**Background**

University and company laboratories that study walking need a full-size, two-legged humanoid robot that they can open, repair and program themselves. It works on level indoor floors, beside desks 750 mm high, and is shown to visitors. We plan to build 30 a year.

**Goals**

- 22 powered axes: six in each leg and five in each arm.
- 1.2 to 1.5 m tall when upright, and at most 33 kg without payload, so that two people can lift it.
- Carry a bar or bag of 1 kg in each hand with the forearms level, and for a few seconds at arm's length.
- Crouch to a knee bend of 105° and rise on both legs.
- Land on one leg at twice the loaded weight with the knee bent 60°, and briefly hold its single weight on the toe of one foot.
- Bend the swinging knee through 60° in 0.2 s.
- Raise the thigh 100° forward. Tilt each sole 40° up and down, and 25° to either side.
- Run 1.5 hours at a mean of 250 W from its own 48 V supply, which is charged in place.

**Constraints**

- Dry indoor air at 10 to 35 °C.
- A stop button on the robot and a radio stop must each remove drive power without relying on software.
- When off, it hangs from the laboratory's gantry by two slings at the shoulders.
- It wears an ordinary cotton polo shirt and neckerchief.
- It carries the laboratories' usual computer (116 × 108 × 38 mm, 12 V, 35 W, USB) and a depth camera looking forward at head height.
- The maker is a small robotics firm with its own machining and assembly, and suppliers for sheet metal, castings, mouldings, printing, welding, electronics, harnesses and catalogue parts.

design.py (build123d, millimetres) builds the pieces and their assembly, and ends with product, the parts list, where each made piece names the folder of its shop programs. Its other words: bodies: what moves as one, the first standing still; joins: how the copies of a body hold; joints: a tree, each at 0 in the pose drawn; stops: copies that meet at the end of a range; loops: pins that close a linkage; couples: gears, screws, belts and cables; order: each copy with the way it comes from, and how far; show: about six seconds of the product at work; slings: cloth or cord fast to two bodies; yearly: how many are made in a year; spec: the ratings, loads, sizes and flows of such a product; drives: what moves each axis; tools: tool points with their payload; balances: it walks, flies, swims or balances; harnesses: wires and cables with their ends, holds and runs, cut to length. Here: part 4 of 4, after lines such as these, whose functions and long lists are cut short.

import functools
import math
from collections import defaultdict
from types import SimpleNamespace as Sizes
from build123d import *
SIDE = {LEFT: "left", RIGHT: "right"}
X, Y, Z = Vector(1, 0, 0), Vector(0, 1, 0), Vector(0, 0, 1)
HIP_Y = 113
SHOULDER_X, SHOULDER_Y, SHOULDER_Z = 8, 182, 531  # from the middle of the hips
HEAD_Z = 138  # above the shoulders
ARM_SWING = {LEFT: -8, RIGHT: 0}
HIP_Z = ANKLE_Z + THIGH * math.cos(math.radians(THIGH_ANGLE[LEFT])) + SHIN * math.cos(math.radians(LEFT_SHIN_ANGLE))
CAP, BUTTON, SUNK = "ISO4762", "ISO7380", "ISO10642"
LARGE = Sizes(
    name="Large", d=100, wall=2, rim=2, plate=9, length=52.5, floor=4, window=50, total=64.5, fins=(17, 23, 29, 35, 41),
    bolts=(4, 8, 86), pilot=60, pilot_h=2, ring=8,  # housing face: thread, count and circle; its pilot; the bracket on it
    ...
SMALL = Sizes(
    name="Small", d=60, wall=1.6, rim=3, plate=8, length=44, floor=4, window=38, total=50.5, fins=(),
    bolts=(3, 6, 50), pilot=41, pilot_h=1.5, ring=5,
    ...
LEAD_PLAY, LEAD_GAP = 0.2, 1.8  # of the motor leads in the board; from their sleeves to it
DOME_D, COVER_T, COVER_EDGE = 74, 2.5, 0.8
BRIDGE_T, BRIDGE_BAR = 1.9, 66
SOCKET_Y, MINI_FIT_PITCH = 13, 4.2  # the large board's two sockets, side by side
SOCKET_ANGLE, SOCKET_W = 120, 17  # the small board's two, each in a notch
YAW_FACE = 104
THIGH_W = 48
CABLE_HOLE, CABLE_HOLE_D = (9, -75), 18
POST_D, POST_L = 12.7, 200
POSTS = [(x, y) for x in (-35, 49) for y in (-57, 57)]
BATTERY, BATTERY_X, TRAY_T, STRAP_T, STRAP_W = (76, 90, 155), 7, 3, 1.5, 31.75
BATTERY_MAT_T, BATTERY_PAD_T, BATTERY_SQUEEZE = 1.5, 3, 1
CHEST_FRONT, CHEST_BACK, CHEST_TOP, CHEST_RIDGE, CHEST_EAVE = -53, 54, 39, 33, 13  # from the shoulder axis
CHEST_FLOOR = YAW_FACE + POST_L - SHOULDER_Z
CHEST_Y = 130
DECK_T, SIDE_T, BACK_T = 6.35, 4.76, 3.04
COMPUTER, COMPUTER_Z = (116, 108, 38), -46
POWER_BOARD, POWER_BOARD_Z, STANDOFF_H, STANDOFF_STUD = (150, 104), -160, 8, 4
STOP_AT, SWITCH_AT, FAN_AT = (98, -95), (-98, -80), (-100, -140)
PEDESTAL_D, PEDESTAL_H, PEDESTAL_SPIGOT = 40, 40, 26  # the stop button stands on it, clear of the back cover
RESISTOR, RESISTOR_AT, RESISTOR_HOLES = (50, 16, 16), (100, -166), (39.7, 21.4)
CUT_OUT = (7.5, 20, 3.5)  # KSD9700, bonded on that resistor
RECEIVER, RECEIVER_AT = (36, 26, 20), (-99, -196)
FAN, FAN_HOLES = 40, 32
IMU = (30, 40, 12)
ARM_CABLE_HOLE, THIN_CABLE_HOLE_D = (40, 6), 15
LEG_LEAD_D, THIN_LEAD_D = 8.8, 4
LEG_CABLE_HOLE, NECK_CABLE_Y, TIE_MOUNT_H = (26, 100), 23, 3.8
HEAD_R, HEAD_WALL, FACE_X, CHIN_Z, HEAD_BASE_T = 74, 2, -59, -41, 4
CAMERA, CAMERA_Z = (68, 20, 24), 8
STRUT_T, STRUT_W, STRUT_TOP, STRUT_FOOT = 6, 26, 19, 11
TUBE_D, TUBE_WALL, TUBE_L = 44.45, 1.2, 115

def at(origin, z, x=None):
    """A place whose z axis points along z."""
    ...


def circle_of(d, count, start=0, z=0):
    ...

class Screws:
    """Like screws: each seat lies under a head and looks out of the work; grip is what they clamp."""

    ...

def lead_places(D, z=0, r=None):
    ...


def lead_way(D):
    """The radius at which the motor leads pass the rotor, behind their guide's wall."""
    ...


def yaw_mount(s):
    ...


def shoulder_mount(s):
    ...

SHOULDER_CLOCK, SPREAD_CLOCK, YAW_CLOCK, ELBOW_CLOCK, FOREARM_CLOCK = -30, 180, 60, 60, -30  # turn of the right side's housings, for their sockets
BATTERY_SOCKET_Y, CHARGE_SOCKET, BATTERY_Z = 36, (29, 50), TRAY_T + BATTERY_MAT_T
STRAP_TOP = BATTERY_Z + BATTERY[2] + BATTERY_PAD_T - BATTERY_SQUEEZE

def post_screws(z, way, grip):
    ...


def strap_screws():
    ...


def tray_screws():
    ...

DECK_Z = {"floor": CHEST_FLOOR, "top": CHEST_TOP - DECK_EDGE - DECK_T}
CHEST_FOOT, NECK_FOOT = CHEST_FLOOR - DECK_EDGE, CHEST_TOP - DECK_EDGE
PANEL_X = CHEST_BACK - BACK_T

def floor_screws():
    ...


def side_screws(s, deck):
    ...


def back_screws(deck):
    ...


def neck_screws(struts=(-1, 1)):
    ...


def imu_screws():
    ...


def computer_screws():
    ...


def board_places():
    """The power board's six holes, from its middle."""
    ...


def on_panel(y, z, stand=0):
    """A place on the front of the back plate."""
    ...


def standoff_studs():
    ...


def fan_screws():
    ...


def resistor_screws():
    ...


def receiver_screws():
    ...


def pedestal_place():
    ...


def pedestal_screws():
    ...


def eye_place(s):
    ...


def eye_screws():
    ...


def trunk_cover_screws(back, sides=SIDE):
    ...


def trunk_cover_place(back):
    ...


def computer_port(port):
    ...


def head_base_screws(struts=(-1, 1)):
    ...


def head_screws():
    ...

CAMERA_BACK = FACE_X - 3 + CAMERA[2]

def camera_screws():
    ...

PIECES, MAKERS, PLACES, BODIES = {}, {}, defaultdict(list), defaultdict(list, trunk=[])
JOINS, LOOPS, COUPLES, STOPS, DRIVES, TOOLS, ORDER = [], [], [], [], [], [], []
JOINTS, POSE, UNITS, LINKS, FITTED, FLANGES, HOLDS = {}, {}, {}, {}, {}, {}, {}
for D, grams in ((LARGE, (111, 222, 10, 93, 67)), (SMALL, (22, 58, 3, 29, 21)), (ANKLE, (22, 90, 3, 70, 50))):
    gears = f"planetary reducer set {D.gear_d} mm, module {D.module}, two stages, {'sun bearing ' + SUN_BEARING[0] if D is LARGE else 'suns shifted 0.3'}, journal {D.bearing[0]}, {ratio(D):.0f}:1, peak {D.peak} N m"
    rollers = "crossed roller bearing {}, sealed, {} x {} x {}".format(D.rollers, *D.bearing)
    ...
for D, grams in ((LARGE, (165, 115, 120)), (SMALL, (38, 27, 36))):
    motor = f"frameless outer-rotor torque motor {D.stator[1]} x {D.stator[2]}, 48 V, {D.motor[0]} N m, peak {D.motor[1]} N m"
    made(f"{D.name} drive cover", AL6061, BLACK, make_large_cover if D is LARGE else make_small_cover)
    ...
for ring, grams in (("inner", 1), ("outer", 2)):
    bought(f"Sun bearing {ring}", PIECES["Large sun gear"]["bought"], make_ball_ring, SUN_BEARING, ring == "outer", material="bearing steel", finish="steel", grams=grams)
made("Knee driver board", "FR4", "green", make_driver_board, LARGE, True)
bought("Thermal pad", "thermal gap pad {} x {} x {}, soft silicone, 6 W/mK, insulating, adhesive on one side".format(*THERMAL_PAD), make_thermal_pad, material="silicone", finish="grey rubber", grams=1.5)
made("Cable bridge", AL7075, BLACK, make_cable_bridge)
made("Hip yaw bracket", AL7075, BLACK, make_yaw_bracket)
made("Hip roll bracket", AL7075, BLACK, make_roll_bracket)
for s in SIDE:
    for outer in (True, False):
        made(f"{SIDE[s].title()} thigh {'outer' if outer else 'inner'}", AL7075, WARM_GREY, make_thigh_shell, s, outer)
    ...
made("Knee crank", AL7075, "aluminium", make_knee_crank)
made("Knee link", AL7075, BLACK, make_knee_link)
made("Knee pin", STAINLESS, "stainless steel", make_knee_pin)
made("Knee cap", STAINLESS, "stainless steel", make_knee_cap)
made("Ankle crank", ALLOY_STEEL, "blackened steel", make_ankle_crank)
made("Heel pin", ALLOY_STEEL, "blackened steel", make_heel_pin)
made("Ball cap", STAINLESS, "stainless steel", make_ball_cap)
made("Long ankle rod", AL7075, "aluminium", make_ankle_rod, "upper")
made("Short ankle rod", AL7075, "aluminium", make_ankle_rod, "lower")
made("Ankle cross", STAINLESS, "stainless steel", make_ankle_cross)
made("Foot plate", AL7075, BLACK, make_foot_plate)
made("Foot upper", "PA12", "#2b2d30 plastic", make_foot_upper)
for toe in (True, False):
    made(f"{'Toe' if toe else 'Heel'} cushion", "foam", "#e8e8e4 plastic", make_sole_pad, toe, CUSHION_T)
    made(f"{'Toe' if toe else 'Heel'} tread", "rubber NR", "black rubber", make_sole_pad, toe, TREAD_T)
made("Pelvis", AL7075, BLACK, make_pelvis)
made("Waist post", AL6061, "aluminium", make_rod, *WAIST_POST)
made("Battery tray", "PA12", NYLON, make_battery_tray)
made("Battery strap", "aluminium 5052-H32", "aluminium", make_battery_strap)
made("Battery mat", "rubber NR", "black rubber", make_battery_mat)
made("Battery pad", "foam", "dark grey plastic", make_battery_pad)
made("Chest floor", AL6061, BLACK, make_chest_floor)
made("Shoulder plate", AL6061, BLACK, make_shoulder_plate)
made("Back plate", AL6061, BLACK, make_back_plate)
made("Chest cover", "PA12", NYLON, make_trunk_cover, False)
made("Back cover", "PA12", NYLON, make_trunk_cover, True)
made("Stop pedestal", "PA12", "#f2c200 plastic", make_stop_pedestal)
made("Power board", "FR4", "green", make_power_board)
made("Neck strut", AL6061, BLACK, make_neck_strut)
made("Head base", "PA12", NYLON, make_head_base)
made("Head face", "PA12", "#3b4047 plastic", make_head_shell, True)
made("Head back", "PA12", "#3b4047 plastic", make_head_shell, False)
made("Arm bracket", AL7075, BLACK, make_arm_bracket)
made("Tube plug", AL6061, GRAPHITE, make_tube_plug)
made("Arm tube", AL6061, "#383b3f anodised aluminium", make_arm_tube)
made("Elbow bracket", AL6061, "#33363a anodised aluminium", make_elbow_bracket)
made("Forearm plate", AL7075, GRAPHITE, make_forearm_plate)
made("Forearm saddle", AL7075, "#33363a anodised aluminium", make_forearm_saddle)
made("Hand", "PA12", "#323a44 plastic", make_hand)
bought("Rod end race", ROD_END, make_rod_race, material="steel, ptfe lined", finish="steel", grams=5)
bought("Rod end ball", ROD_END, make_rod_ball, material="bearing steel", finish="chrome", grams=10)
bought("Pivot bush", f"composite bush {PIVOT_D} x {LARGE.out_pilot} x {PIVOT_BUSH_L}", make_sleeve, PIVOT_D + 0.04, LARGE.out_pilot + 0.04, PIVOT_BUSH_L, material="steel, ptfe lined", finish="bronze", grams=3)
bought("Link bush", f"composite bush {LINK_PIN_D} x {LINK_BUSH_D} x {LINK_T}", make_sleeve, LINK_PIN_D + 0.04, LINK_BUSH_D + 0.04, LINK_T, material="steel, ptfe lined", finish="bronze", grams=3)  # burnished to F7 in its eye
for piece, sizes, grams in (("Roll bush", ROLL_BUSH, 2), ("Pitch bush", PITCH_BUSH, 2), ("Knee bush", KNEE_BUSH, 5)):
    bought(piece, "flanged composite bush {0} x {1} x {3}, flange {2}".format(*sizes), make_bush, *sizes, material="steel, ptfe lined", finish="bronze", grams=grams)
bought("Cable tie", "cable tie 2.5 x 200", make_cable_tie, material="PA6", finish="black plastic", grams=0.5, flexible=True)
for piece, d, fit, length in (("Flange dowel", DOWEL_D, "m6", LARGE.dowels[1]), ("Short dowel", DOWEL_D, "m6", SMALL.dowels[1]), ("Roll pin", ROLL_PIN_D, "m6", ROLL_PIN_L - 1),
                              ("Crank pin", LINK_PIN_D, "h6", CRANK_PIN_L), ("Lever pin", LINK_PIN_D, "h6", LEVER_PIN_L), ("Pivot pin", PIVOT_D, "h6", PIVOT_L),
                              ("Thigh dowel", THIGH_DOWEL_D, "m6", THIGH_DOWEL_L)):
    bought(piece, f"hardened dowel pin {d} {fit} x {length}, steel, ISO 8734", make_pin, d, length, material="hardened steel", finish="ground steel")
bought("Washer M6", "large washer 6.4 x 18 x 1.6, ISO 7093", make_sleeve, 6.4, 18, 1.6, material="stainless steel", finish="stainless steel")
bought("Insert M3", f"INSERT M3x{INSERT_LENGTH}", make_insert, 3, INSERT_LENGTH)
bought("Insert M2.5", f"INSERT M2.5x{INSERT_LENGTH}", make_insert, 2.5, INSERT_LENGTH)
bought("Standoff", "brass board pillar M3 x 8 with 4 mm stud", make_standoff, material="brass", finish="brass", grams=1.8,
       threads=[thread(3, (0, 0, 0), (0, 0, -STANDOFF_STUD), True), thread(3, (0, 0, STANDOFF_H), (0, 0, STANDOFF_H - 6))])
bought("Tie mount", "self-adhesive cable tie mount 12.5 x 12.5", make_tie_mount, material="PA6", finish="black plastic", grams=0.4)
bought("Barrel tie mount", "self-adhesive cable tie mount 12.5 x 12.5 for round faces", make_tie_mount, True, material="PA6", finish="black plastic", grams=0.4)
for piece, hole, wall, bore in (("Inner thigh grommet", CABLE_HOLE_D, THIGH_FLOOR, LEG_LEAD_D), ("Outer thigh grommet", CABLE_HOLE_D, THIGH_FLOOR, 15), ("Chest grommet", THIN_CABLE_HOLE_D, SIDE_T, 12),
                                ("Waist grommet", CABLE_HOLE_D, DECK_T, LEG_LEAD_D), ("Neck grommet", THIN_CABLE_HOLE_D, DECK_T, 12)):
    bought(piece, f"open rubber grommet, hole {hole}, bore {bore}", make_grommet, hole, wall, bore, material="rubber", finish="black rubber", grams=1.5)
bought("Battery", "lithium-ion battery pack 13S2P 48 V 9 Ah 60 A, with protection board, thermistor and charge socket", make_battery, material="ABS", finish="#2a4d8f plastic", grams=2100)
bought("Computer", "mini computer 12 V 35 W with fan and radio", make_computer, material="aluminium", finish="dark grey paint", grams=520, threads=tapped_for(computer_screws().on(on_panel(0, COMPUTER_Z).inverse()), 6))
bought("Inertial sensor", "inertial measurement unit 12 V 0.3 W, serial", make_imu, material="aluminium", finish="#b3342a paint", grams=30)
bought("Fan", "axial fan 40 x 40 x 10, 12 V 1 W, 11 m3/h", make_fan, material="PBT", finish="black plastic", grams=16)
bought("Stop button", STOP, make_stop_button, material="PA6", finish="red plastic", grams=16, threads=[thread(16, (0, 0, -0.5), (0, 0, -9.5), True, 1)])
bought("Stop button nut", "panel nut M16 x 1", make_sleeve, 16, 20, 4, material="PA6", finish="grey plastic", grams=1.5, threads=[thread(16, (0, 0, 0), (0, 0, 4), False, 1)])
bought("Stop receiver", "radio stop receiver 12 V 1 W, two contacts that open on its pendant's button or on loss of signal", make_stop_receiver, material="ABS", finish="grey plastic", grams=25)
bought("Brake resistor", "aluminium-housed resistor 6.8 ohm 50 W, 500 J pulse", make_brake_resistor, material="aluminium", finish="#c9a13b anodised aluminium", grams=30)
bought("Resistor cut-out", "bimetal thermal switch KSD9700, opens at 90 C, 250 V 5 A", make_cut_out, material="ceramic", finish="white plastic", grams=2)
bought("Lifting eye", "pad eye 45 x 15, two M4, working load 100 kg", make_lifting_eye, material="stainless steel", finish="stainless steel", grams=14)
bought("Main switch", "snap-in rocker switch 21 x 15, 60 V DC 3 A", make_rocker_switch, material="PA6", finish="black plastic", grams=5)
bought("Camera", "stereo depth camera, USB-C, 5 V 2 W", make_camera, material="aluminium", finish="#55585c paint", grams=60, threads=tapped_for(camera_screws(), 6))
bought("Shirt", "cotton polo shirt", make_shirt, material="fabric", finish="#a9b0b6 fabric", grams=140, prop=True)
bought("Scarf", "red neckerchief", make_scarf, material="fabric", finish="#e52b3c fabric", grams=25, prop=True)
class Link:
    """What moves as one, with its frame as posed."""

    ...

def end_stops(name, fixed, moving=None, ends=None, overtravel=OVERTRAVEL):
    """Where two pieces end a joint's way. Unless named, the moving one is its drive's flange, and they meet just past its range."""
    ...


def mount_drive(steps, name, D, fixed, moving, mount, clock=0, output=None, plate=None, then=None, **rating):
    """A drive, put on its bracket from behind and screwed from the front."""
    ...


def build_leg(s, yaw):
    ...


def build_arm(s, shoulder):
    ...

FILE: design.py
def build_trunk():
    pelvis, yaws, shoulders = trunk.part(Pos(0, 0, YAW_FACE)), {}, {}
    plate = pelvis.fit(ORDER, "Pelvis", Location(), Z)
    for s in SIDE:
        yaws[s] = trunk.hinge(f"{SIDE[s]} hip yaw", f"{SIDE[s]} hip yaw link", (0, s * HIP_Y, 0), Z * -s)
        mount_drive(ORDER, f"{SIDE[s]} hip yaw", LARGE, trunk, yaws[s], yaw_mount(s), 0, yaw_mount(0), bridge=True)
        end_stops(f"{SIDE[s]} hip yaw", plate)
    pelvis.step(ORDER, [pelvis.put("Waist post", Pos(x, y)) for x, y in POSTS], Z)
    pelvis.screw(ORDER, post_screws(-LARGE.ring, -Z, LARGE.ring))
    tray = pelvis.fit(ORDER, "Battery tray", Location(), Z, 210)
    pelvis.screw(ORDER, tray_screws())
    JOINS.append([pelvis.fit(ORDER, "Battery mat", Pos(BATTERY_X, 0, TRAY_T), Z, 210), tray, "glue"])
    chest.fit(ORDER, "Chest floor", Location(), Z)
    chest.screw(ORDER, floor_screws())
    pack = []
    strap = pelvis.fit(pack, "Battery strap", Location(), Z)
    JOINS.append([pelvis.fit(pack, "Battery pad", Pos(BATTERY_X, 0, STRAP_TOP - BATTERY_PAD_T), -Z), strap, "glue"])
    pelvis.fit(pack, "Battery", Pos(BATTERY_X, 0, BATTERY_Z), -Z, 170)
    pelvis.bring(ORDER, "battery", pack, Z * 32, -X * 140)  # it is charged in place
    for k, place in zip((-1, 1), strap_screws().seats):
        pelvis.screw(ORDER, strap_screws(), places=[place], then=X * k * 60)
    chest.fit(ORDER, "Inertial sensor", Pos(-SHOULDER_X, 0, CHEST_FLOOR + DECK_T), Z)
    chest.screw(ORDER, imu_screws())
    panel, neck = [], []
    plate = chest.fit(panel, "Back plate", Location(), X)
    chest.step(panel, [chest.put("Standoff", place) for place in standoff_studs().seats], -X, 10)
    chest.fit(panel, "Power board", on_panel(0, POWER_BOARD_Z, STANDOFF_H), -X)
    chest.screw(panel, Screws(BUTTON, 3, 6, 1.6, board_places()).on(on_panel(0, POWER_BOARD_Z, STANDOFF_H + 1.6)))
    chest.fit(panel, "Computer", on_panel(0, COMPUTER_Z), -X)
    chest.screw(panel, computer_screws())
    chest.fit(panel, "Fan", on_panel(*FAN_AT), -X)
    chest.screw(panel, fan_screws())
    for piece, spot, screws in (("Brake resistor", RESISTOR_AT, resistor_screws()), ("Stop receiver", RECEIVER_AT, receiver_screws())):
        chest.fit(panel, piece, on_panel(*spot), -X)
        chest.screw(panel, screws.on(on_panel(*spot)))
    JOINS.append([chest.fit(panel, "Resistor cut-out", on_panel(*RESISTOR_AT, RESISTOR[2]), -X), "Brake resistor-1", "glue"])
    stand, stop = chest.part(pedestal_place()), []
    stand.inserts(stop, pedestal_screws(), stand.fit(stop, "Stop pedestal", Location(), Z))
    stand.fit(stop, "Stop button", Pos(0, 0, PEDESTAL_H), Z, 35)
    stand.fit(stop, "Stop button nut", at((0, 0, PEDESTAL_H - BACK_T), -Z), -Z, 45)
    stand.bring(panel, "stop", stop, Z * 20)
    stand.screw(panel, pedestal_screws())
    JOINS.append([chest.fit(panel, "Main switch", at((CHEST_BACK, *SWITCH_AT), X, Z), X), plate, "snap"])
    chest.bring(ORDER, "back panel", panel, X * 60)
    chest.screw(ORDER, back_screws("floor"))
    for s in SIDE:
        eye = Pos(LEG_CABLE_HOLE[0], s * LEG_CABLE_HOLE[1], CHEST_FLOOR + DECK_T)
        grommet = chest.fit(ORDER, "Waist grommet", eye, Z, 10)
        HOLDS[f"{SIDE[s]} floor"] = {"by": grommet, "after": grommet, "at": chest.part(eye).point(0, 0, -DECK_T / 2), "along": -Z}
    chest.fit(neck, "Shoulder plate", Location(), Z)
    chest.step(neck, [chest.put("Neck strut", Rot(0, 0, turn)) for turn in (0, 180)], Z)
    chest.screw(neck, neck_screws())
    for s in SIDE:
        chest.fit(neck, "Lifting eye", eye_place(s), Z)
        chest.screw(neck, eye_screws().on(eye_place(s)))
    chest.bring(ORDER, "neck", neck, Z * 30)
    chest.screw(ORDER, back_screws("top"))
    for s in SIDE:
        side, steps = SIDE[s], []
        shoulders[s] = chest.hinge(f"{side} shoulder pitch", f"{side} shoulder", (0, s * SHOULDER_Y, 0), Y, ARM_SWING[s])
        chest.tie_mount(steps, f"{side} chest", chest.fit(steps, f"{side.title()} side plate", Location(), Y * s), at((-43, s * CHEST_Y, -110), Y * -s, Z))
        mount_drive(steps, f"{side} shoulder pitch", SMALL, chest, shoulders[s], shoulder_mount(s), s * SHOULDER_CLOCK, Pos(0, -s * SHOULDER_Y, 0) * shoulder_mount(s), SIDE_T)
        end_stops(f"{side} shoulder pitch", f"{side.title()} side plate-1")
        chest.bring(ORDER, f"{side} side", steps, Y * s * 60)
        for deck in DECK_Z:
            chest.screw(ORDER, side_screws(s, deck))
        chest.fit(ORDER, "Chest grommet", at((ARM_CABLE_HOLE[0], s * (CHEST_Y + SIDE_T), ARM_CABLE_HOLE[1]), Y * s), Y * s, 10)
    return yaws, shoulders


def close_up():
    """The head, and the covers once its lead is tied."""
    head.fit(ORDER, "Head base", Location(), Z)
    head.screw(ORDER, head_base_screws())
    head.fit(ORDER, "Camera", Location(), -X)
    head.screw(ORDER, camera_screws())
    chest.fit(ORDER, "Neck grommet", Pos(STRUT_FOOT, NECK_CABLE_Y, NECK_FOOT), Z, 10)
    steps = []
    head.inserts(steps, head_screws(), head.fit(steps, "Head face", Location(), Z))
    head.bring(ORDER, "face", steps, -X * 80)
    head.fit(ORDER, "Head back", Location(), X, 80)
    head.screw(ORDER, head_screws())
    for back in (False, True):
        steps, name = [], "Back cover" if back else "Chest cover"
        chest.inserts(steps, trunk_cover_screws(back), chest.fit(steps, name, trunk_cover_place(back), Z))
        chest.bring(ORDER, name.lower(), steps, X * (50 if back else -50))
        chest.screw(ORDER, trunk_cover_screws(back))


def dress():
    shirt = trunk.put("Shirt")
    sleeves = [LINKS[f"{side} arm root"].put(f"{side.title()} sleeve") for side in SIDE.values()]
    JOINS.extend([sleeve, FITTED[f"{side} shoulder", "Small drive barrel"], "rests"] for sleeve, side in zip(sleeves, SIDE.values()))
    ORDER.append({"put": [shirt, *sleeves], "in_place": "threaded"})
    ORDER.append({"put": [trunk.put("Scarf")], "in_place": "tied"})
    JOINS.extend([*([shirt, f"{plate} plate-1", "rests"] for plate in ("Left side", "Right side", "Back")), ["Scarf-1", shirt, "rests"], *([sleeve, shirt, "sew"] for sleeve in sleeves)])


trunk = Link("trunk", Pos(0, 0, HIP_Z))
chest = trunk.part(Pos(SHOULDER_X, 0, SHOULDER_Z))
head = chest.part(Pos(0, 0, HEAD_Z))
yaws, shoulders = build_trunk()
for s in SIDE:
    build_leg(s, yaws[s])
close_up()
for s in SIDE:
    build_arm(s, shoulders[s])
dress()

# ---------------------------------------------------------------- Wiring
# 48 V (39 to 54.6): battery, 60 A -> XT60 -> 30 A fuse -> two drive switches in series -> a 20 A blade fuse for each leg, 5 A slow for each arm.
# A leg has two contacts and two AWG16 wires a pole: 960 W without end, and twice that for a push. Its knee board fuses the ankles at 5 A.
# Each drive switch is held on through one contact of the stop button and one of the radio stop. The processor can only withhold them, and does until told to start.
# While they are off, 6 V (1 A) stays on the limbs: too little for the gate drivers, enough for the encoders to keep count.
# Braking: above 57.5 V a chopper puts 8.5 A into the brake resistor; a drive that reads 59 V stops feeding back.
# The resistor has a 3 A slow fuse, and a cut-out on its case that feeds the stop button: too hot, it opens both drive switches.
# 12 V, 5 A: converter on the power board, behind the main switch -> computer 3 A, the 6 V converter 0.6 A; behind a 0.5 A fuse fan 0.1 A, stop receiver 0.1 A, inertial sensor 0.03 A.
# 5 V: the computer's USB -> camera 0.4 A. 3.3 V: a converter on each board.
# Each motor's leads are soldered into its own driver board, whose encoder reads the rotor's magnet; there are no brakes.
# An encoder repeats every 18 or 10 degrees of its joint. Switched on as it hangs by its eyes, the robot finds the turn by running each joint gently to a stop.
# One lead of 48 V and CAN runs from drive to drive down each limb, tied on both sides of each joint. A solder bridge on each limb's last board ends the bus in 120 ohms.
# The computer reaches the three CAN buses by USB through the power board.

HARNESSES, NETS = [], ("+48V", "GND", "CANH", "CANL")


def side_of(drive, toward):
    """Which of a drive's two sockets lies toward a side."""
    return 1 if UNITS[drive].case.way(Y).dot(toward) > 0 else -1


def socket(drive, k):
    unit = UNITS[drive]
    return {"board": unit.board, "ref": "J1" if k > 0 else "J2", "keyed": "both sockets are on one bus", **({"out": unit.case.way(X)} if unit.D is LARGE else {})}


def relief(drive, k, on_cover=False):
    """The tie behind a drive's plug: on its cable bridge, or on a mount on its cover or barrel."""
    unit, name = UNITS[drive], f"{drive} tie {1 + (k < 0)}"
    D, case, turn = unit.D, unit.case, Rot(0, 0, k * SOCKET_ANGLE)
    if unit.bridge:
        HOLDS[name] = {"tie": unit.bridge, "at": case.point(BRIDGE_BAR, k * SOCKET_Y, -D.length - COVER_T - BRIDGE_T - LEG_LEAD_D / 2), "along": case.way(X)}
    elif on_cover:
        case.tie_mount(unit.steps, name, unit.cover, turn * at((0, 0, -D.total), -Z, X))
    else:
        case.tie_mount(unit.steps, name, unit.barrel, turn * at((D.d / 2, 0, 16 - D.length), X, Z), "Barrel tie mount")
    return name


def power_socket(number):
    return {"board": "Power board-1", "ref": f"J{number}"}


def plug(copy, by, link, place, **more):
    """A socket of a bought unit; the plug comes out along the place's x axis."""
    return {"on": copy, "by": by, "at": link.point(place.position), "out": link.part(place).way(X), "row": link.part(place).way(Y), **more}


def harness(name, after, start, end, way, cover=None, dressed=False, **what):
    holds = {stop: HOLDS[stop] for stop in way if isinstance(stop, str)}
    runs = [{"via": ["start", *way, "end"], "dressed": dressed, **({"cover": cover} if cover else {})}]
    HARNESSES.append({"name": name, "after": after, "ends": {"start": start, "end": end}, "holds": holds, "runs": runs, **what})


def wires(nets, kinds, amps):
    return [[net, f"start.{pin}", f"end.{pin}", kind, amps if pin < 3 else 0.05] for pin, (net, kind) in enumerate(zip(nets, kinds), 1)]


def bus_nets(source):
    return [f"{a}>{b}" if a != b else b for a, b in zip(source, NETS)]


def thin_bus(amps, source=NETS):
    """For the small drives; the two CAN wires are twisted together."""
    return {"wires": wires(bus_nets(source), ["AWG20 silicone red", "AWG20 silicone black", "AWG24 silicone twisted white", "AWG24 silicone twisted black"], amps)}


def leg_bus(amps, source=NETS):
    plus, minus, high, low = bus_nets(source)
    power = [[net, f"start.{pin}", f"end.{pin}", f"AWG16 silicone {colour}", amps / 2] for net, colour, pins in ((plus, "red", (1, 4)), (minus, "black", (2, 5))) for pin in pins]
    pair = {"kind": "2x0.14 twisted pair robot cable", "d": 3, "from": "start", "to": "end", "cores": [[high, "3", "3", "white", 0.05], [low, "6", "6", "blue", 0.05]]}
    return {"wires": power, "cables": [pair]}


def wire_motor(name, unit):
    """From the foot of their guide into the board; what lies in the guide is drawn with the windings"""
    D, case, board = unit.D, unit.case, unit.board
    slant = Vector(D.lead_r - lead_way(D), 0, -LEAD_GAP - D.board_t)
    ends = {str(pin): case.point(place.position - slant) for pin, place in enumerate(lead_places(D, -D.length - D.board_t)[::-1], 1)}
    gauge, amps = (16, 12) if D is LARGE else (20, 4)
    out = case.way(slant.normalized())
    harness(f"{name} motor leads", board, {"on": unit.windings, "by": "lead", "at": ends["2"], "out": out, "pins": ends}, {"board": board, "ref": "J3", "by": "solder", "out": -out},
            [round(slant.length - 1, 1)], dressed=True, wires=[[f"PH{phase}", f"start.{pin}", f"end.{pin}", f"AWG{gauge} PTFE {colour}", amps] for pin, phase, colour in zip(ends, "ABC", ("yellow", "green", "blue"))])


def tied(side, drive, toward, on_cover=False):
    """A drive's socket that lies toward a side, and the way from it: a length and a tie."""
    name = f"{side} {drive}"
    k = side_of(name, toward)
    return socket(name, k), [17 if UNITS[name].bridge else 50 if on_cover else 30, relief(name, k, on_cover)]


def wire_leg(s):
    side, out, number = SIDE[s], Y * s, 1 + (s > 0)
    yaw, thigh, shin = (LINKS[f"{side} {link}"] for link in ("hip yaw link", "thigh", "shin"))
    (hole_x, hole_z), post, knee, closed = CABLE_HOLE, POSTS[1 + number], f"{side} knee crank", f"@{side} lower leg"
    strong = lambda end: {**end, "amps": 13}  # Mini-Fit Plus HCS contacts
    ankle = lambda which, way: socket(f"{side} {which} ankle crank", side_of(f"{side} {which} ankle crank", shin.way(way)))
    HOLDS[f"{side} waist"] = {"tie": f"Waist post-{2 + number}", "at": trunk.point(post[0], post[1] + s * (POST_D + LEG_LEAD_D) / 2, 235), "along": -Z}
    end, last = tied(side, "hip yaw", -out)
    harness(f"{side} leg feed", "@back panel", strong({**power_socket(1 + number), "keyed": "it reaches only its own socket"}), strong(end),
            [105, chest.point(-8, s * 85, -185), f"{side} floor", 90, f"{side} waist", 115, trunk.point(92, s * 88, 185), *last[::-1]], "sleeve",
            **leg_bus(20, (f"+48V_{side[0].upper()}L", "GND", f"CANH{number}", f"CANL{number}")))
    (start, first), (end, last) = tied(side, "hip yaw", out), tied(side, "hip roll", out)
    harness(f"{side} hip yaw loop", f"@{side} hip roll drive", strong(start), strong(end), [*first, 160, yaw.point(120, s * 13, 145), *last[::-1]], "sleeve", **leg_bus(20))
    (start, first), (end, last) = tied(side, "hip roll", -out), tied(side, "hip pitch", X)
    harness(f"{side} hip roll loop", f"@{side} hip", strong(start), strong(end), [*first, 335, yaw.point(128, -s * 45, 95), yaw.point(110, -s * 75, 0), yaw.point(45, -s * 90, -95), *last[::-1]], "sleeve", **leg_bus(20))
    start, first = tied(side, "hip pitch", -X)
    harness(f"{side} hip pitch loop", closed, strong(start), strong({**socket(knee, 1), "fitted_in_place": True}),
            [*first, 300, thigh.point(-20, -s * 70, -115), f"{side} hip", 135 - 5 * s, thigh.point(hole_x + 2 * s, s * THIGH_W / 2, hole_z), thigh.point(hole_x - 12 + 12 * s, s * 65, hole_z)], "sleeve", **leg_bus(16))
    mouth = at((LARGE.mouth, -SOCKET_Y, -LARGE.length - LARGE.board_t - 5), -Z, X)
    harness(f"{side} knee loop", f"@{side} lower ankle crank drive", plug(UNITS[knee].board, "Mini-Fit 2x2", UNITS[knee].case, mouth, after=closed), ankle("upper", Z),
            [148 + 2 * s, thigh.point(hole_x - 15 - 12 * s, s * 62, hole_z - 3), thigh.point(hole_x - 5 * s, s * THIGH_W / 2, hole_z), f"{side} upper thigh", 46, f"{side} thigh", 162, thigh.point(6, 0, -225), thigh.point(12, 0, -255), shin.point(14, 0, -6),
             f"{side} shin", 60, shin.point(-17, 0, -28), shin.point(-33, -7, -43)], "sleeve", **thin_bus(4.5, ("+48V_ANKLES", *NETS[1:])))
    harness(f"{side} ankle jumper", f"@{side} lower ankle crank drive", ankle("upper", -Z), ankle("lower", Z), [56, shin.point(-25, -23, -112)], "twisted", **thin_bus(2.3))


def wire_arm(s):
    side, out, (hole_x, hole_z) = SIDE[s], Y * s, ARM_CABLE_HOLE
    shoulder, root, arm, forearm = (LINKS[f"{side} {link}"] for link in ("shoulder", "arm root", "upper arm", "forearm"))
    loose = lambda drive, toward: socket(f"{side} {drive}", side_of(f"{side} {drive}", toward))
    harness(f"{side} arm feed", f"@{side} side", {**power_socket(4 + (s > 0)), "keyed": "both sockets are on one bus"}, loose("shoulder pitch", -X), [130, f"{side} chest", 110], "twisted",
            **thin_bus(4.5, (f"+48V_{side[0].upper()}A", "GND", "CANH3", "CANL3")))
    (start, first), (end, last) = tied(side, "shoulder pitch", X), tied(side, "shoulder roll", -out)
    end["after"] = HOLDS[last[1]]["after"] = f"@{side} arm yaw drive"
    harness(f"{side} shoulder pitch loop", f"@{side} side", start, end,
            [*first, 180, chest.point(hole_x, s * (CHEST_Y + 2), hole_z), shoulder.point(44, -s * 28, -8), shoulder.point(30, -s * 30, -40), shoulder.point(-14, -s * 30, -36), *last[::-1]], "twisted", **thin_bus(4.5))
    (start, first), (end, last) = tied(side, "shoulder roll", out), tied(side, "arm yaw", X, on_cover=True)
    harness(f"{side} shoulder roll loop", f"@{side} arm yaw drive", start, end, [*first, 84, root.point(-22, s * 20, -40), *last[::-1], root.point(36, 0, -56)], "twisted", **thin_bus(4.5))
    start, first = tied(side, "arm yaw", -X)
    HOLDS[f"{side} upper arm"] = {"tie": FITTED[arm.name, "Arm tube"], "at": arm.part(Rot(0, 0, -s * 40)).point((TUBE_D + THIN_LEAD_D) / 2, 0, -218), "along": arm.way(-Z)}
    harness(f"{side} arm yaw loop", f"@{side} forearm", start, loose("elbow", X), [*first, 165, arm.point(8, -s * 32, -165), f"{side} upper arm", 75, arm.point(40, -s * 19, -258)], "twisted", **thin_bus(4.5))
    (start, first), (end, last) = tied(side, "elbow", -X), tied(side, "forearm roll", -out, on_cover=True)
    harness(f"{side} elbow loop", f"@{side} forearm", start, end, [*first, 106 - s, forearm.point(-34, s * 14, -52), *last[::-1], forearm.point(31, -s * 18, -59)], "twisted", **thin_bus(2.3))

def wire_trunk():
    panel, port = "@back panel", lambda name, by: plug("Computer-1", by, chest, on_panel(0, COMPUTER_Z) * computer_port(name))
    pair = lambda gauge: [f"AWG{gauge} silicone red", f"AWG{gauge} silicone black"]
    behind = lambda spot, depth: at((CHEST_BACK - depth, *spot), Y, -X)
    harness("battery lead", panel, plug("Battery-1", "XT60", trunk, at((BATTERY_X, BATTERY_SOCKET_Y, YAW_FACE + BATTERY_Z + BATTERY[2]), Y, Z)), power_socket(1),
            [80, chest.point(-10, 46, CHEST_FLOOR + 3)], wires=wires(("GND", "BAT"), pair(12)[::-1], 30))
    harness("computer lead", panel, power_socket(6), port("power", "barrel"), [130, chest.point(-5, 85, -95)], "twisted", wires=wires(("+12V", "GND"), pair(20), 3))
    harness("bus lead", panel, power_socket(7), port("bus", "USB-C"), [150, chest.point(-15, -80, -95)], cables=[{"kind": "USB cable", "d": 3.5, "from": "start", "to": "end", "amps": 0.1}])
    tags = {str(pin): chest.part(pedestal_place()).point(place.position) for pin, place in enumerate(circle_of(8, 4, 45, PEDESTAL_H - 28), 1)}
    signal = lambda *colours: [f"AWG24 silicone {colour}" for colour in colours]
    harness("stop lead", panel, power_socket(8), plug("Stop button-1", "solder", chest, behind(STOP_AT, 28 - PEDESTAL_H), pins=tags), [85], "twisted",
            wires=wires(("COOL", "STOP_A", "COOL", "STOP_B"), signal("red", "yellow", "red", "orange"), 0.01))
    harness("receiver lead", panel, power_socket(12), plug("Stop receiver-1", "lead", chest, behind(RECEIVER_AT, BACK_T + RECEIVER[2]), pitch=1.5), [65], "twisted",
            wires=wires(("+12V_AUX", "GND", "STOP_A", "RUN_A", "STOP_B", "RUN_B"), signal("red", "black", "yellow", "white", "orange", "grey"), 0.1))
    lugs = {str(pin): chest.part(on_panel(*RESISTOR_AT)).point(0, k * (RESISTOR[0] / 2 + 6), RESISTOR[2] / 2 + 1) for pin, k in ((1, 1), (2, -1))}
    HARNESSES.append({"name": "resistor leads", "after": panel, "ends": {"start": power_socket(13), **{f"tag {pin}": {"on": "Brake resistor-1", "by": "solder", "at": spot, "out": -X} for pin, spot in lugs.items()}},
                      "runs": [["start", 85, f"tag {pin}"] for pin in lugs], "wires": [[net, f"start.{pin}", f"tag {pin}.1", kind, 1] for net, pin, kind in zip(("+48V_BRAKE", "DUMP"), lugs, pair(18))]})
    tail = on_panel(*RESISTOR_AT, RESISTOR[2]) * at((0, CUT_OUT[1] / 2, CUT_OUT[2] / 2), Z, Y)
    harness("cut-out lead", panel, power_socket(14), plug("Resistor cut-out-1", "lead", chest, tail, pitch=3), [65], "twisted", wires=wires(("+12V_AUX", "COOL"), signal("red", "white"), 0.01))
    harness("switch lead", panel, power_socket(9), plug("Main switch-1", "spade 4.8", chest, behind(SWITCH_AT, 14), pitch=7), [95], "twisted", wires=wires(("STANDBY", "ON"), pair(20), 1))
    harness("fan lead", panel, power_socket(10), plug("Fan-1", "lead", chest, at((PANEL_X - 5, FAN_AT[0], FAN_AT[1] - FAN / 2), X, -Z), pitch=1.5), [45], "twisted", wires=wires(("+12V_AUX", "GND"), pair(26), 0.1))
    harness("sensor lead", panel, power_socket(11), plug("Inertial sensor-1", "lead", chest, at((-SHOULDER_X, -10, CHEST_FLOOR + DECK_T + IMU[2]), Y, Z), pitch=1.5), [60], "sleeve",
            wires=wires(("+12V_AUX", "GND", "IMU_TX", "IMU_RX"), pair(26) + ["AWG26 silicone white", "AWG26 silicone green"], 0.03))
    HOLDS["neck"] = {"tie": "Neck strut-1", "at": chest.point(STRUT_FOOT + 1, STRUT_W / 2 + 2.2, CHEST_TOP + 24), "along": Z}
    drive = UNITS["right shoulder pitch"]
    chest.tie_mount(drive.steps, "shoulder", drive.barrel, at((0, CHEST_Y - 33, -SMALL.d / 2), -Z, -Y), "Barrel tie mount")
    harness("camera lead", "Camera-1", port("camera", "USB-C"), plug("Camera-1", "USB-C", head, Pos(CAMERA_BACK, 0, CAMERA_Z)),
            [85, chest.point(16, 120, -42), "shoulder", 148, chest.point(4, 40, -16), chest.point(STRUT_FOOT, NECK_CABLE_Y, CHEST_TOP), "neck", 115, head.point(STRUT_TOP, NECK_CABLE_Y, CHIN_Z)],
            cables=[{"kind": "USB cable", "d": 3.5, "from": "start", "to": "end", "amps": 0.4}])


wire_trunk()
for name, unit in UNITS.items():
    wire_motor(name, unit)
for s in SIDE:
    wire_leg(s)
    wire_arm(s)


def stride(s, lift):
    leg, arm = SIDE[s], SIDE[-s]
    return {f"{leg} hip pitch": 45 * lift, f"{leg} knee": 45 * lift, f"{leg} ankle pitch": -20 * lift, f"{leg} ankle roll": 6 * s * lift, f"{leg} hip yaw": 8 * lift, f"{leg} hip roll": 2 * lift,
            f"{arm} shoulder pitch": 40 * lift, f"{arm} elbow": 65 * lift, f"{leg} shoulder pitch": -22 * lift}


def wave(lift, turn):
    return {f"{side} {joint}": value for side in SIDE.values() for joint, value in (("shoulder pitch", 60 * lift), ("shoulder roll", 15 * lift), ("elbow", 85 * lift), ("arm yaw", turn), ("forearm roll", -2 * turn))}


def copies(piece):
    shape = MAKERS[piece]()
    return [place * shape for place in PLACES[piece]]


if __name__ == "__main__":
    assembly = Compound(children=[
        *copies("Large drive hub"),  # Large drive hub
        *copies("Large drive barrel"),  # Large drive barrel
        *copies("Large drive cover"),  # Large drive cover
        *copies("Large lock ring"),  # Large lock ring
        *copies("Large output flange"),  # Large output flange
        *copies("Large rotor bell"),  # Large rotor bell
        *copies("Large driver board"),  # Large driver board
        *copies("Large stator"),  # Large stator
        *copies("Large windings"),  # Large windings
        *copies("Large rotor"),  # Large rotor
        *copies("Large ring gear"),  # Large ring gear
        *copies("Large planet carrier"),  # Large planet carrier
        *copies("Large sun gear"),  # Large sun gear
        *copies("Large output bearing outer"),  # Large output bearing outer
        *copies("Large output bearing inner"),  # Large output bearing inner
        *copies("Large rotor bearing inner"),  # Large rotor bearing inner
        *copies("Large rotor bearing outer"),  # Large rotor bearing outer
        *copies("Large encoder magnet"),  # Large encoder magnet
        *copies("Large rotor circlip"),  # Large rotor circlip
        *copies("Large lead guide"),  # Large lead guide
        *copies("Small drive hub"),  # Small drive hub
        *copies("Small drive barrel"),  # Small drive barrel
        *copies("Small drive cover"),  # Small drive cover
        *copies("Small lock ring"),  # Small lock ring
        *copies("Small output flange"),  # Small output flange
        *copies("Small rotor bell"),  # Small rotor bell
        *copies("Small driver board"),  # Small driver board
        *copies("Thermal pad"),  # Thermal pad
        *copies("Small stator"),  # Small stator
        *copies("Small windings"),  # Small windings
        *copies("Small rotor"),  # Small rotor
        *copies("Small ring gear"),  # Small ring gear
        *copies("Small planet carrier"),  # Small planet carrier
        *copies("Small sun gear"),  # Small sun gear
        *copies("Small output bearing outer"),  # Small output bearing outer
        *copies("Small output bearing inner"),  # Small output bearing inner
        *copies("Small rotor bearing inner"),  # Small rotor bearing inner
        *copies("Small rotor bearing outer"),  # Small rotor bearing outer
        *copies("Small encoder magnet"),  # Small encoder magnet
        *copies("Small rotor circlip"),  # Small rotor circlip
        *copies("Small lead guide"),  # Small lead guide
        *copies("Ankle drive hub"),  # Ankle drive hub
        *copies("Ankle drive barrel"),  # Ankle drive barrel
        *copies("Ankle lock ring"),  # Ankle lock ring
        *copies("Ankle output flange"),  # Ankle output flange
        *copies("Ankle ring gear"),  # Ankle ring gear
        *copies("Ankle planet carrier"),  # Ankle planet carrier
        *copies("Ankle sun gear"),  # Ankle sun gear
        *copies("Ankle output bearing outer"),  # Ankle output bearing outer
        *copies("Ankle output bearing inner"),  # Ankle output bearing inner
        *copies("Sun bearing inner"),  # Sun bearing inner
        *copies("Sun bearing outer"),  # Sun bearing outer
        *copies("Knee driver board"),  # Knee driver board
        *copies("Cable bridge"),  # Cable bridge
        *copies("Hip yaw bracket"),  # Hip yaw bracket
        *copies("Hip roll bracket"),  # Hip roll bracket
        *copies("Left thigh outer"),  # Left thigh outer
        *copies("Left thigh inner"),  # Left thigh inner
        *copies("Shin left shell"),  # Shin left shell
        *copies("Left side plate"),  # Left side plate
        *copies("Left shoulder bracket"),  # Left shoulder bracket
        *copies("Left sleeve"),  # Left sleeve
        *copies("Right thigh outer"),  # Right thigh outer
        *copies("Right thigh inner"),  # Right thigh inner
        *copies("Shin right shell"),  # Shin right shell
        *copies("Right side plate"),  # Right side plate
        *copies("Right shoulder bracket"),  # Right shoulder bracket
        *copies("Right sleeve"),  # Right sleeve
        *copies("Knee crank"),  # Knee crank
        *copies("Knee link"),  # Knee link
        *copies("Knee pin"),  # Knee pin
        *copies("Knee cap"),  # Knee cap
        *copies("Ankle crank"),  # Ankle crank
        *copies("Heel pin"),  # Heel pin
        *copies("Long ankle rod"),  # Long ankle rod
        *copies("Short ankle rod"),  # Short ankle rod
        *copies("Ankle cross"),  # Ankle cross
        *copies("Foot plate"),  # Foot plate
        *copies("Foot upper"),  # Foot upper
        *copies("Toe cushion"),  # Toe cushion
        *copies("Toe tread"),  # Toe tread
        *copies("Heel cushion"),  # Heel cushion
        *copies("Heel tread"),  # Heel tread
        *copies("Pelvis"),  # Pelvis
        *copies("Waist post"),  # Waist post
        *copies("Battery tray"),  # Battery tray
        *copies("Battery strap"),  # Battery strap
        *copies("Battery mat"),  # Battery mat
        *copies("Battery pad"),  # Battery pad
        *copies("Chest floor"),  # Chest floor
        *copies("Shoulder plate"),  # Shoulder plate
        *copies("Back plate"),  # Back plate
        *copies("Chest cover"),  # Chest cover
        *copies("Back cover"),  # Back cover
        *copies("Stop pedestal"),  # Stop pedestal
        *copies("Power board"),  # Power board
        *copies("Neck strut"),  # Neck strut
        *copies("Head base"),  # Head base
        *copies("Head face"),  # Head face
        *copies("Head back"),  # Head back
        *copies("Arm bracket"),  # Arm bracket
        *copies("Tube plug"),  # Tube plug
        *copies("Arm tube"),  # Arm tube
        *copies("Elbow bracket"),  # Elbow bracket
        *copies("Forearm plate"),  # Forearm plate
        *copies("Forearm saddle"),  # Forearm saddle
        *copies("Hand"),  # Hand
        *copies("Ball cap"),  # Ball cap
        *copies("Rod end race"),  # Rod end race
        *copies("Rod end ball"),  # Rod end ball
        *copies("Link bush"),  # Link bush
        *copies("Roll bush"),  # Roll bush
        *copies("Pitch bush"),  # Pitch bush
        *copies("Knee bush"),  # Knee bush
        *copies("Pivot bush"),  # Pivot bush
        *copies("Cable tie"),  # Cable tie
        *copies("Flange dowel"),  # Flange dowel
        *copies("Short dowel"),  # Short dowel
        *copies("Roll pin"),  # Roll pin
        *copies("Crank pin"),  # Crank pin
        *copies("Lever pin"),  # Lever pin
        *copies("Pivot pin"),  # Pivot pin
        *copies("Thigh dowel"),  # Thigh dowel
        *copies("Washer M6"),  # Washer M6
        *copies("Insert M3"),  # Insert M3
        *copies("Insert M2.5"),  # Insert M2.5
        *copies("Standoff"),  # Standoff
        *copies("Tie mount"),  # Tie mount
        *copies("Barrel tie mount"),  # Barrel tie mount
        *copies("Inner thigh grommet"),  # Inner thigh grommet
        *copies("Outer thigh grommet"),  # Outer thigh grommet
        *copies("Chest grommet"),  # Chest grommet
        *copies("Waist grommet"),  # Waist grommet
        *copies("Neck grommet"),  # Neck grommet
        *copies("Battery"),  # Battery
        *copies("Computer"),  # Computer
        *copies("Inertial sensor"),  # Inertial sensor
        *copies("Fan"),  # Fan
        *copies("Stop button"),  # Stop button
        *copies("Stop button nut"),  # Stop button nut
        *copies("Stop receiver"),  # Stop receiver
        *copies("Brake resistor"),  # Brake resistor
        *copies("Resistor cut-out"),  # Resistor cut-out
        *copies("Lifting eye"),  # Lifting eye
        *copies("Main switch"),  # Main switch
        *copies("Camera"),  # Camera
        *copies("Shirt"),  # Shirt
        *copies("Scarf"),  # Scarf
        *copies("Countersunk screw M3x8"),  # Countersunk screw M3x8
        *copies("Countersunk screw M2.5x16"),  # Countersunk screw M2.5x16
        *copies("Button screw M2.5x8"),  # Button screw M2.5x8
        *copies("Cap screw M4x12"),  # Cap screw M4x12
        *copies("Countersunk screw M6x20"),  # Countersunk screw M6x20
        *copies("Button screw M4x8"),  # Button screw M4x8
        *copies("Button screw M4x10"),  # Button screw M4x10
        *copies("Cap screw M3x8"),  # Cap screw M3x8
        *copies("Button screw M3x6"),  # Button screw M3x6
        *copies("Button screw M3x8"),  # Button screw M3x8
        *copies("Cap screw M3x14"),  # Cap screw M3x14
        *copies("Cap screw M3x6"),  # Cap screw M3x6
        *copies("Button screw M3x10"),  # Button screw M3x10
        *copies("Cap screw M3x12"),  # Cap screw M3x12
        *copies("Countersunk screw M2x5"),  # Countersunk screw M2x5
        *copies("Countersunk screw M2.5x10"),  # Countersunk screw M2.5x10
        *copies("Countersunk screw M3x10"),  # Countersunk screw M3x10
        *copies("Countersunk screw M3x12"),  # Countersunk screw M3x12
        *copies("Cap screw M5x30"),  # Cap screw M5x30
        *copies("Countersunk screw M2.5x6"),  # Countersunk screw M2.5x6
        *copies("Cap screw M5x25"),  # Cap screw M5x25
        *copies("Cap screw M3x20"),  # Cap screw M3x20
        *copies("Button screw M6x8"),  # Button screw M6x8
        *copies("Cap screw M3x25"),  # Cap screw M3x25
        *copies("Button screw M6x12"),  # Button screw M6x12
        *copies("Cap screw M3x16"),  # Cap screw M3x16
        *copies("Button screw M2.5x6"),  # Button screw M2.5x6
    ])

product = {
    "name": "Walking humanoid robot",
    "yearly": 30,
    "pieces": PIECES,
    "bodies": BODIES,
    "joins": JOINS,
    "joints": list(JOINTS.values()),
    "stops": STOPS,
    "loops": LOOPS,
    "couples": COUPLES,
    "slings": [[f"{side.title()} sleeve-1", f"{side} shoulder", "trunk"] for side in SIDE.values()],
    "drives": DRIVES,
    "tools": TOOLS,
    "balances": True,
    "harnesses": HARNESSES,
    "order": ORDER,
    "show": [*({"move": stride(s, lift), "seconds": 0.7} for s in SIDE for lift in (1, 0)),
             *({"move": wave(lift, turn), "seconds": 0.8} for lift, turn in ((1, 0), (1, 35), (1, -15), (0, 0)))],
    "spec": {"grams": 26200, "volts": 48, "watts": 250, "run_hours": 1.5},  # the mass, 26 kg and the clothes, is an estimate
}
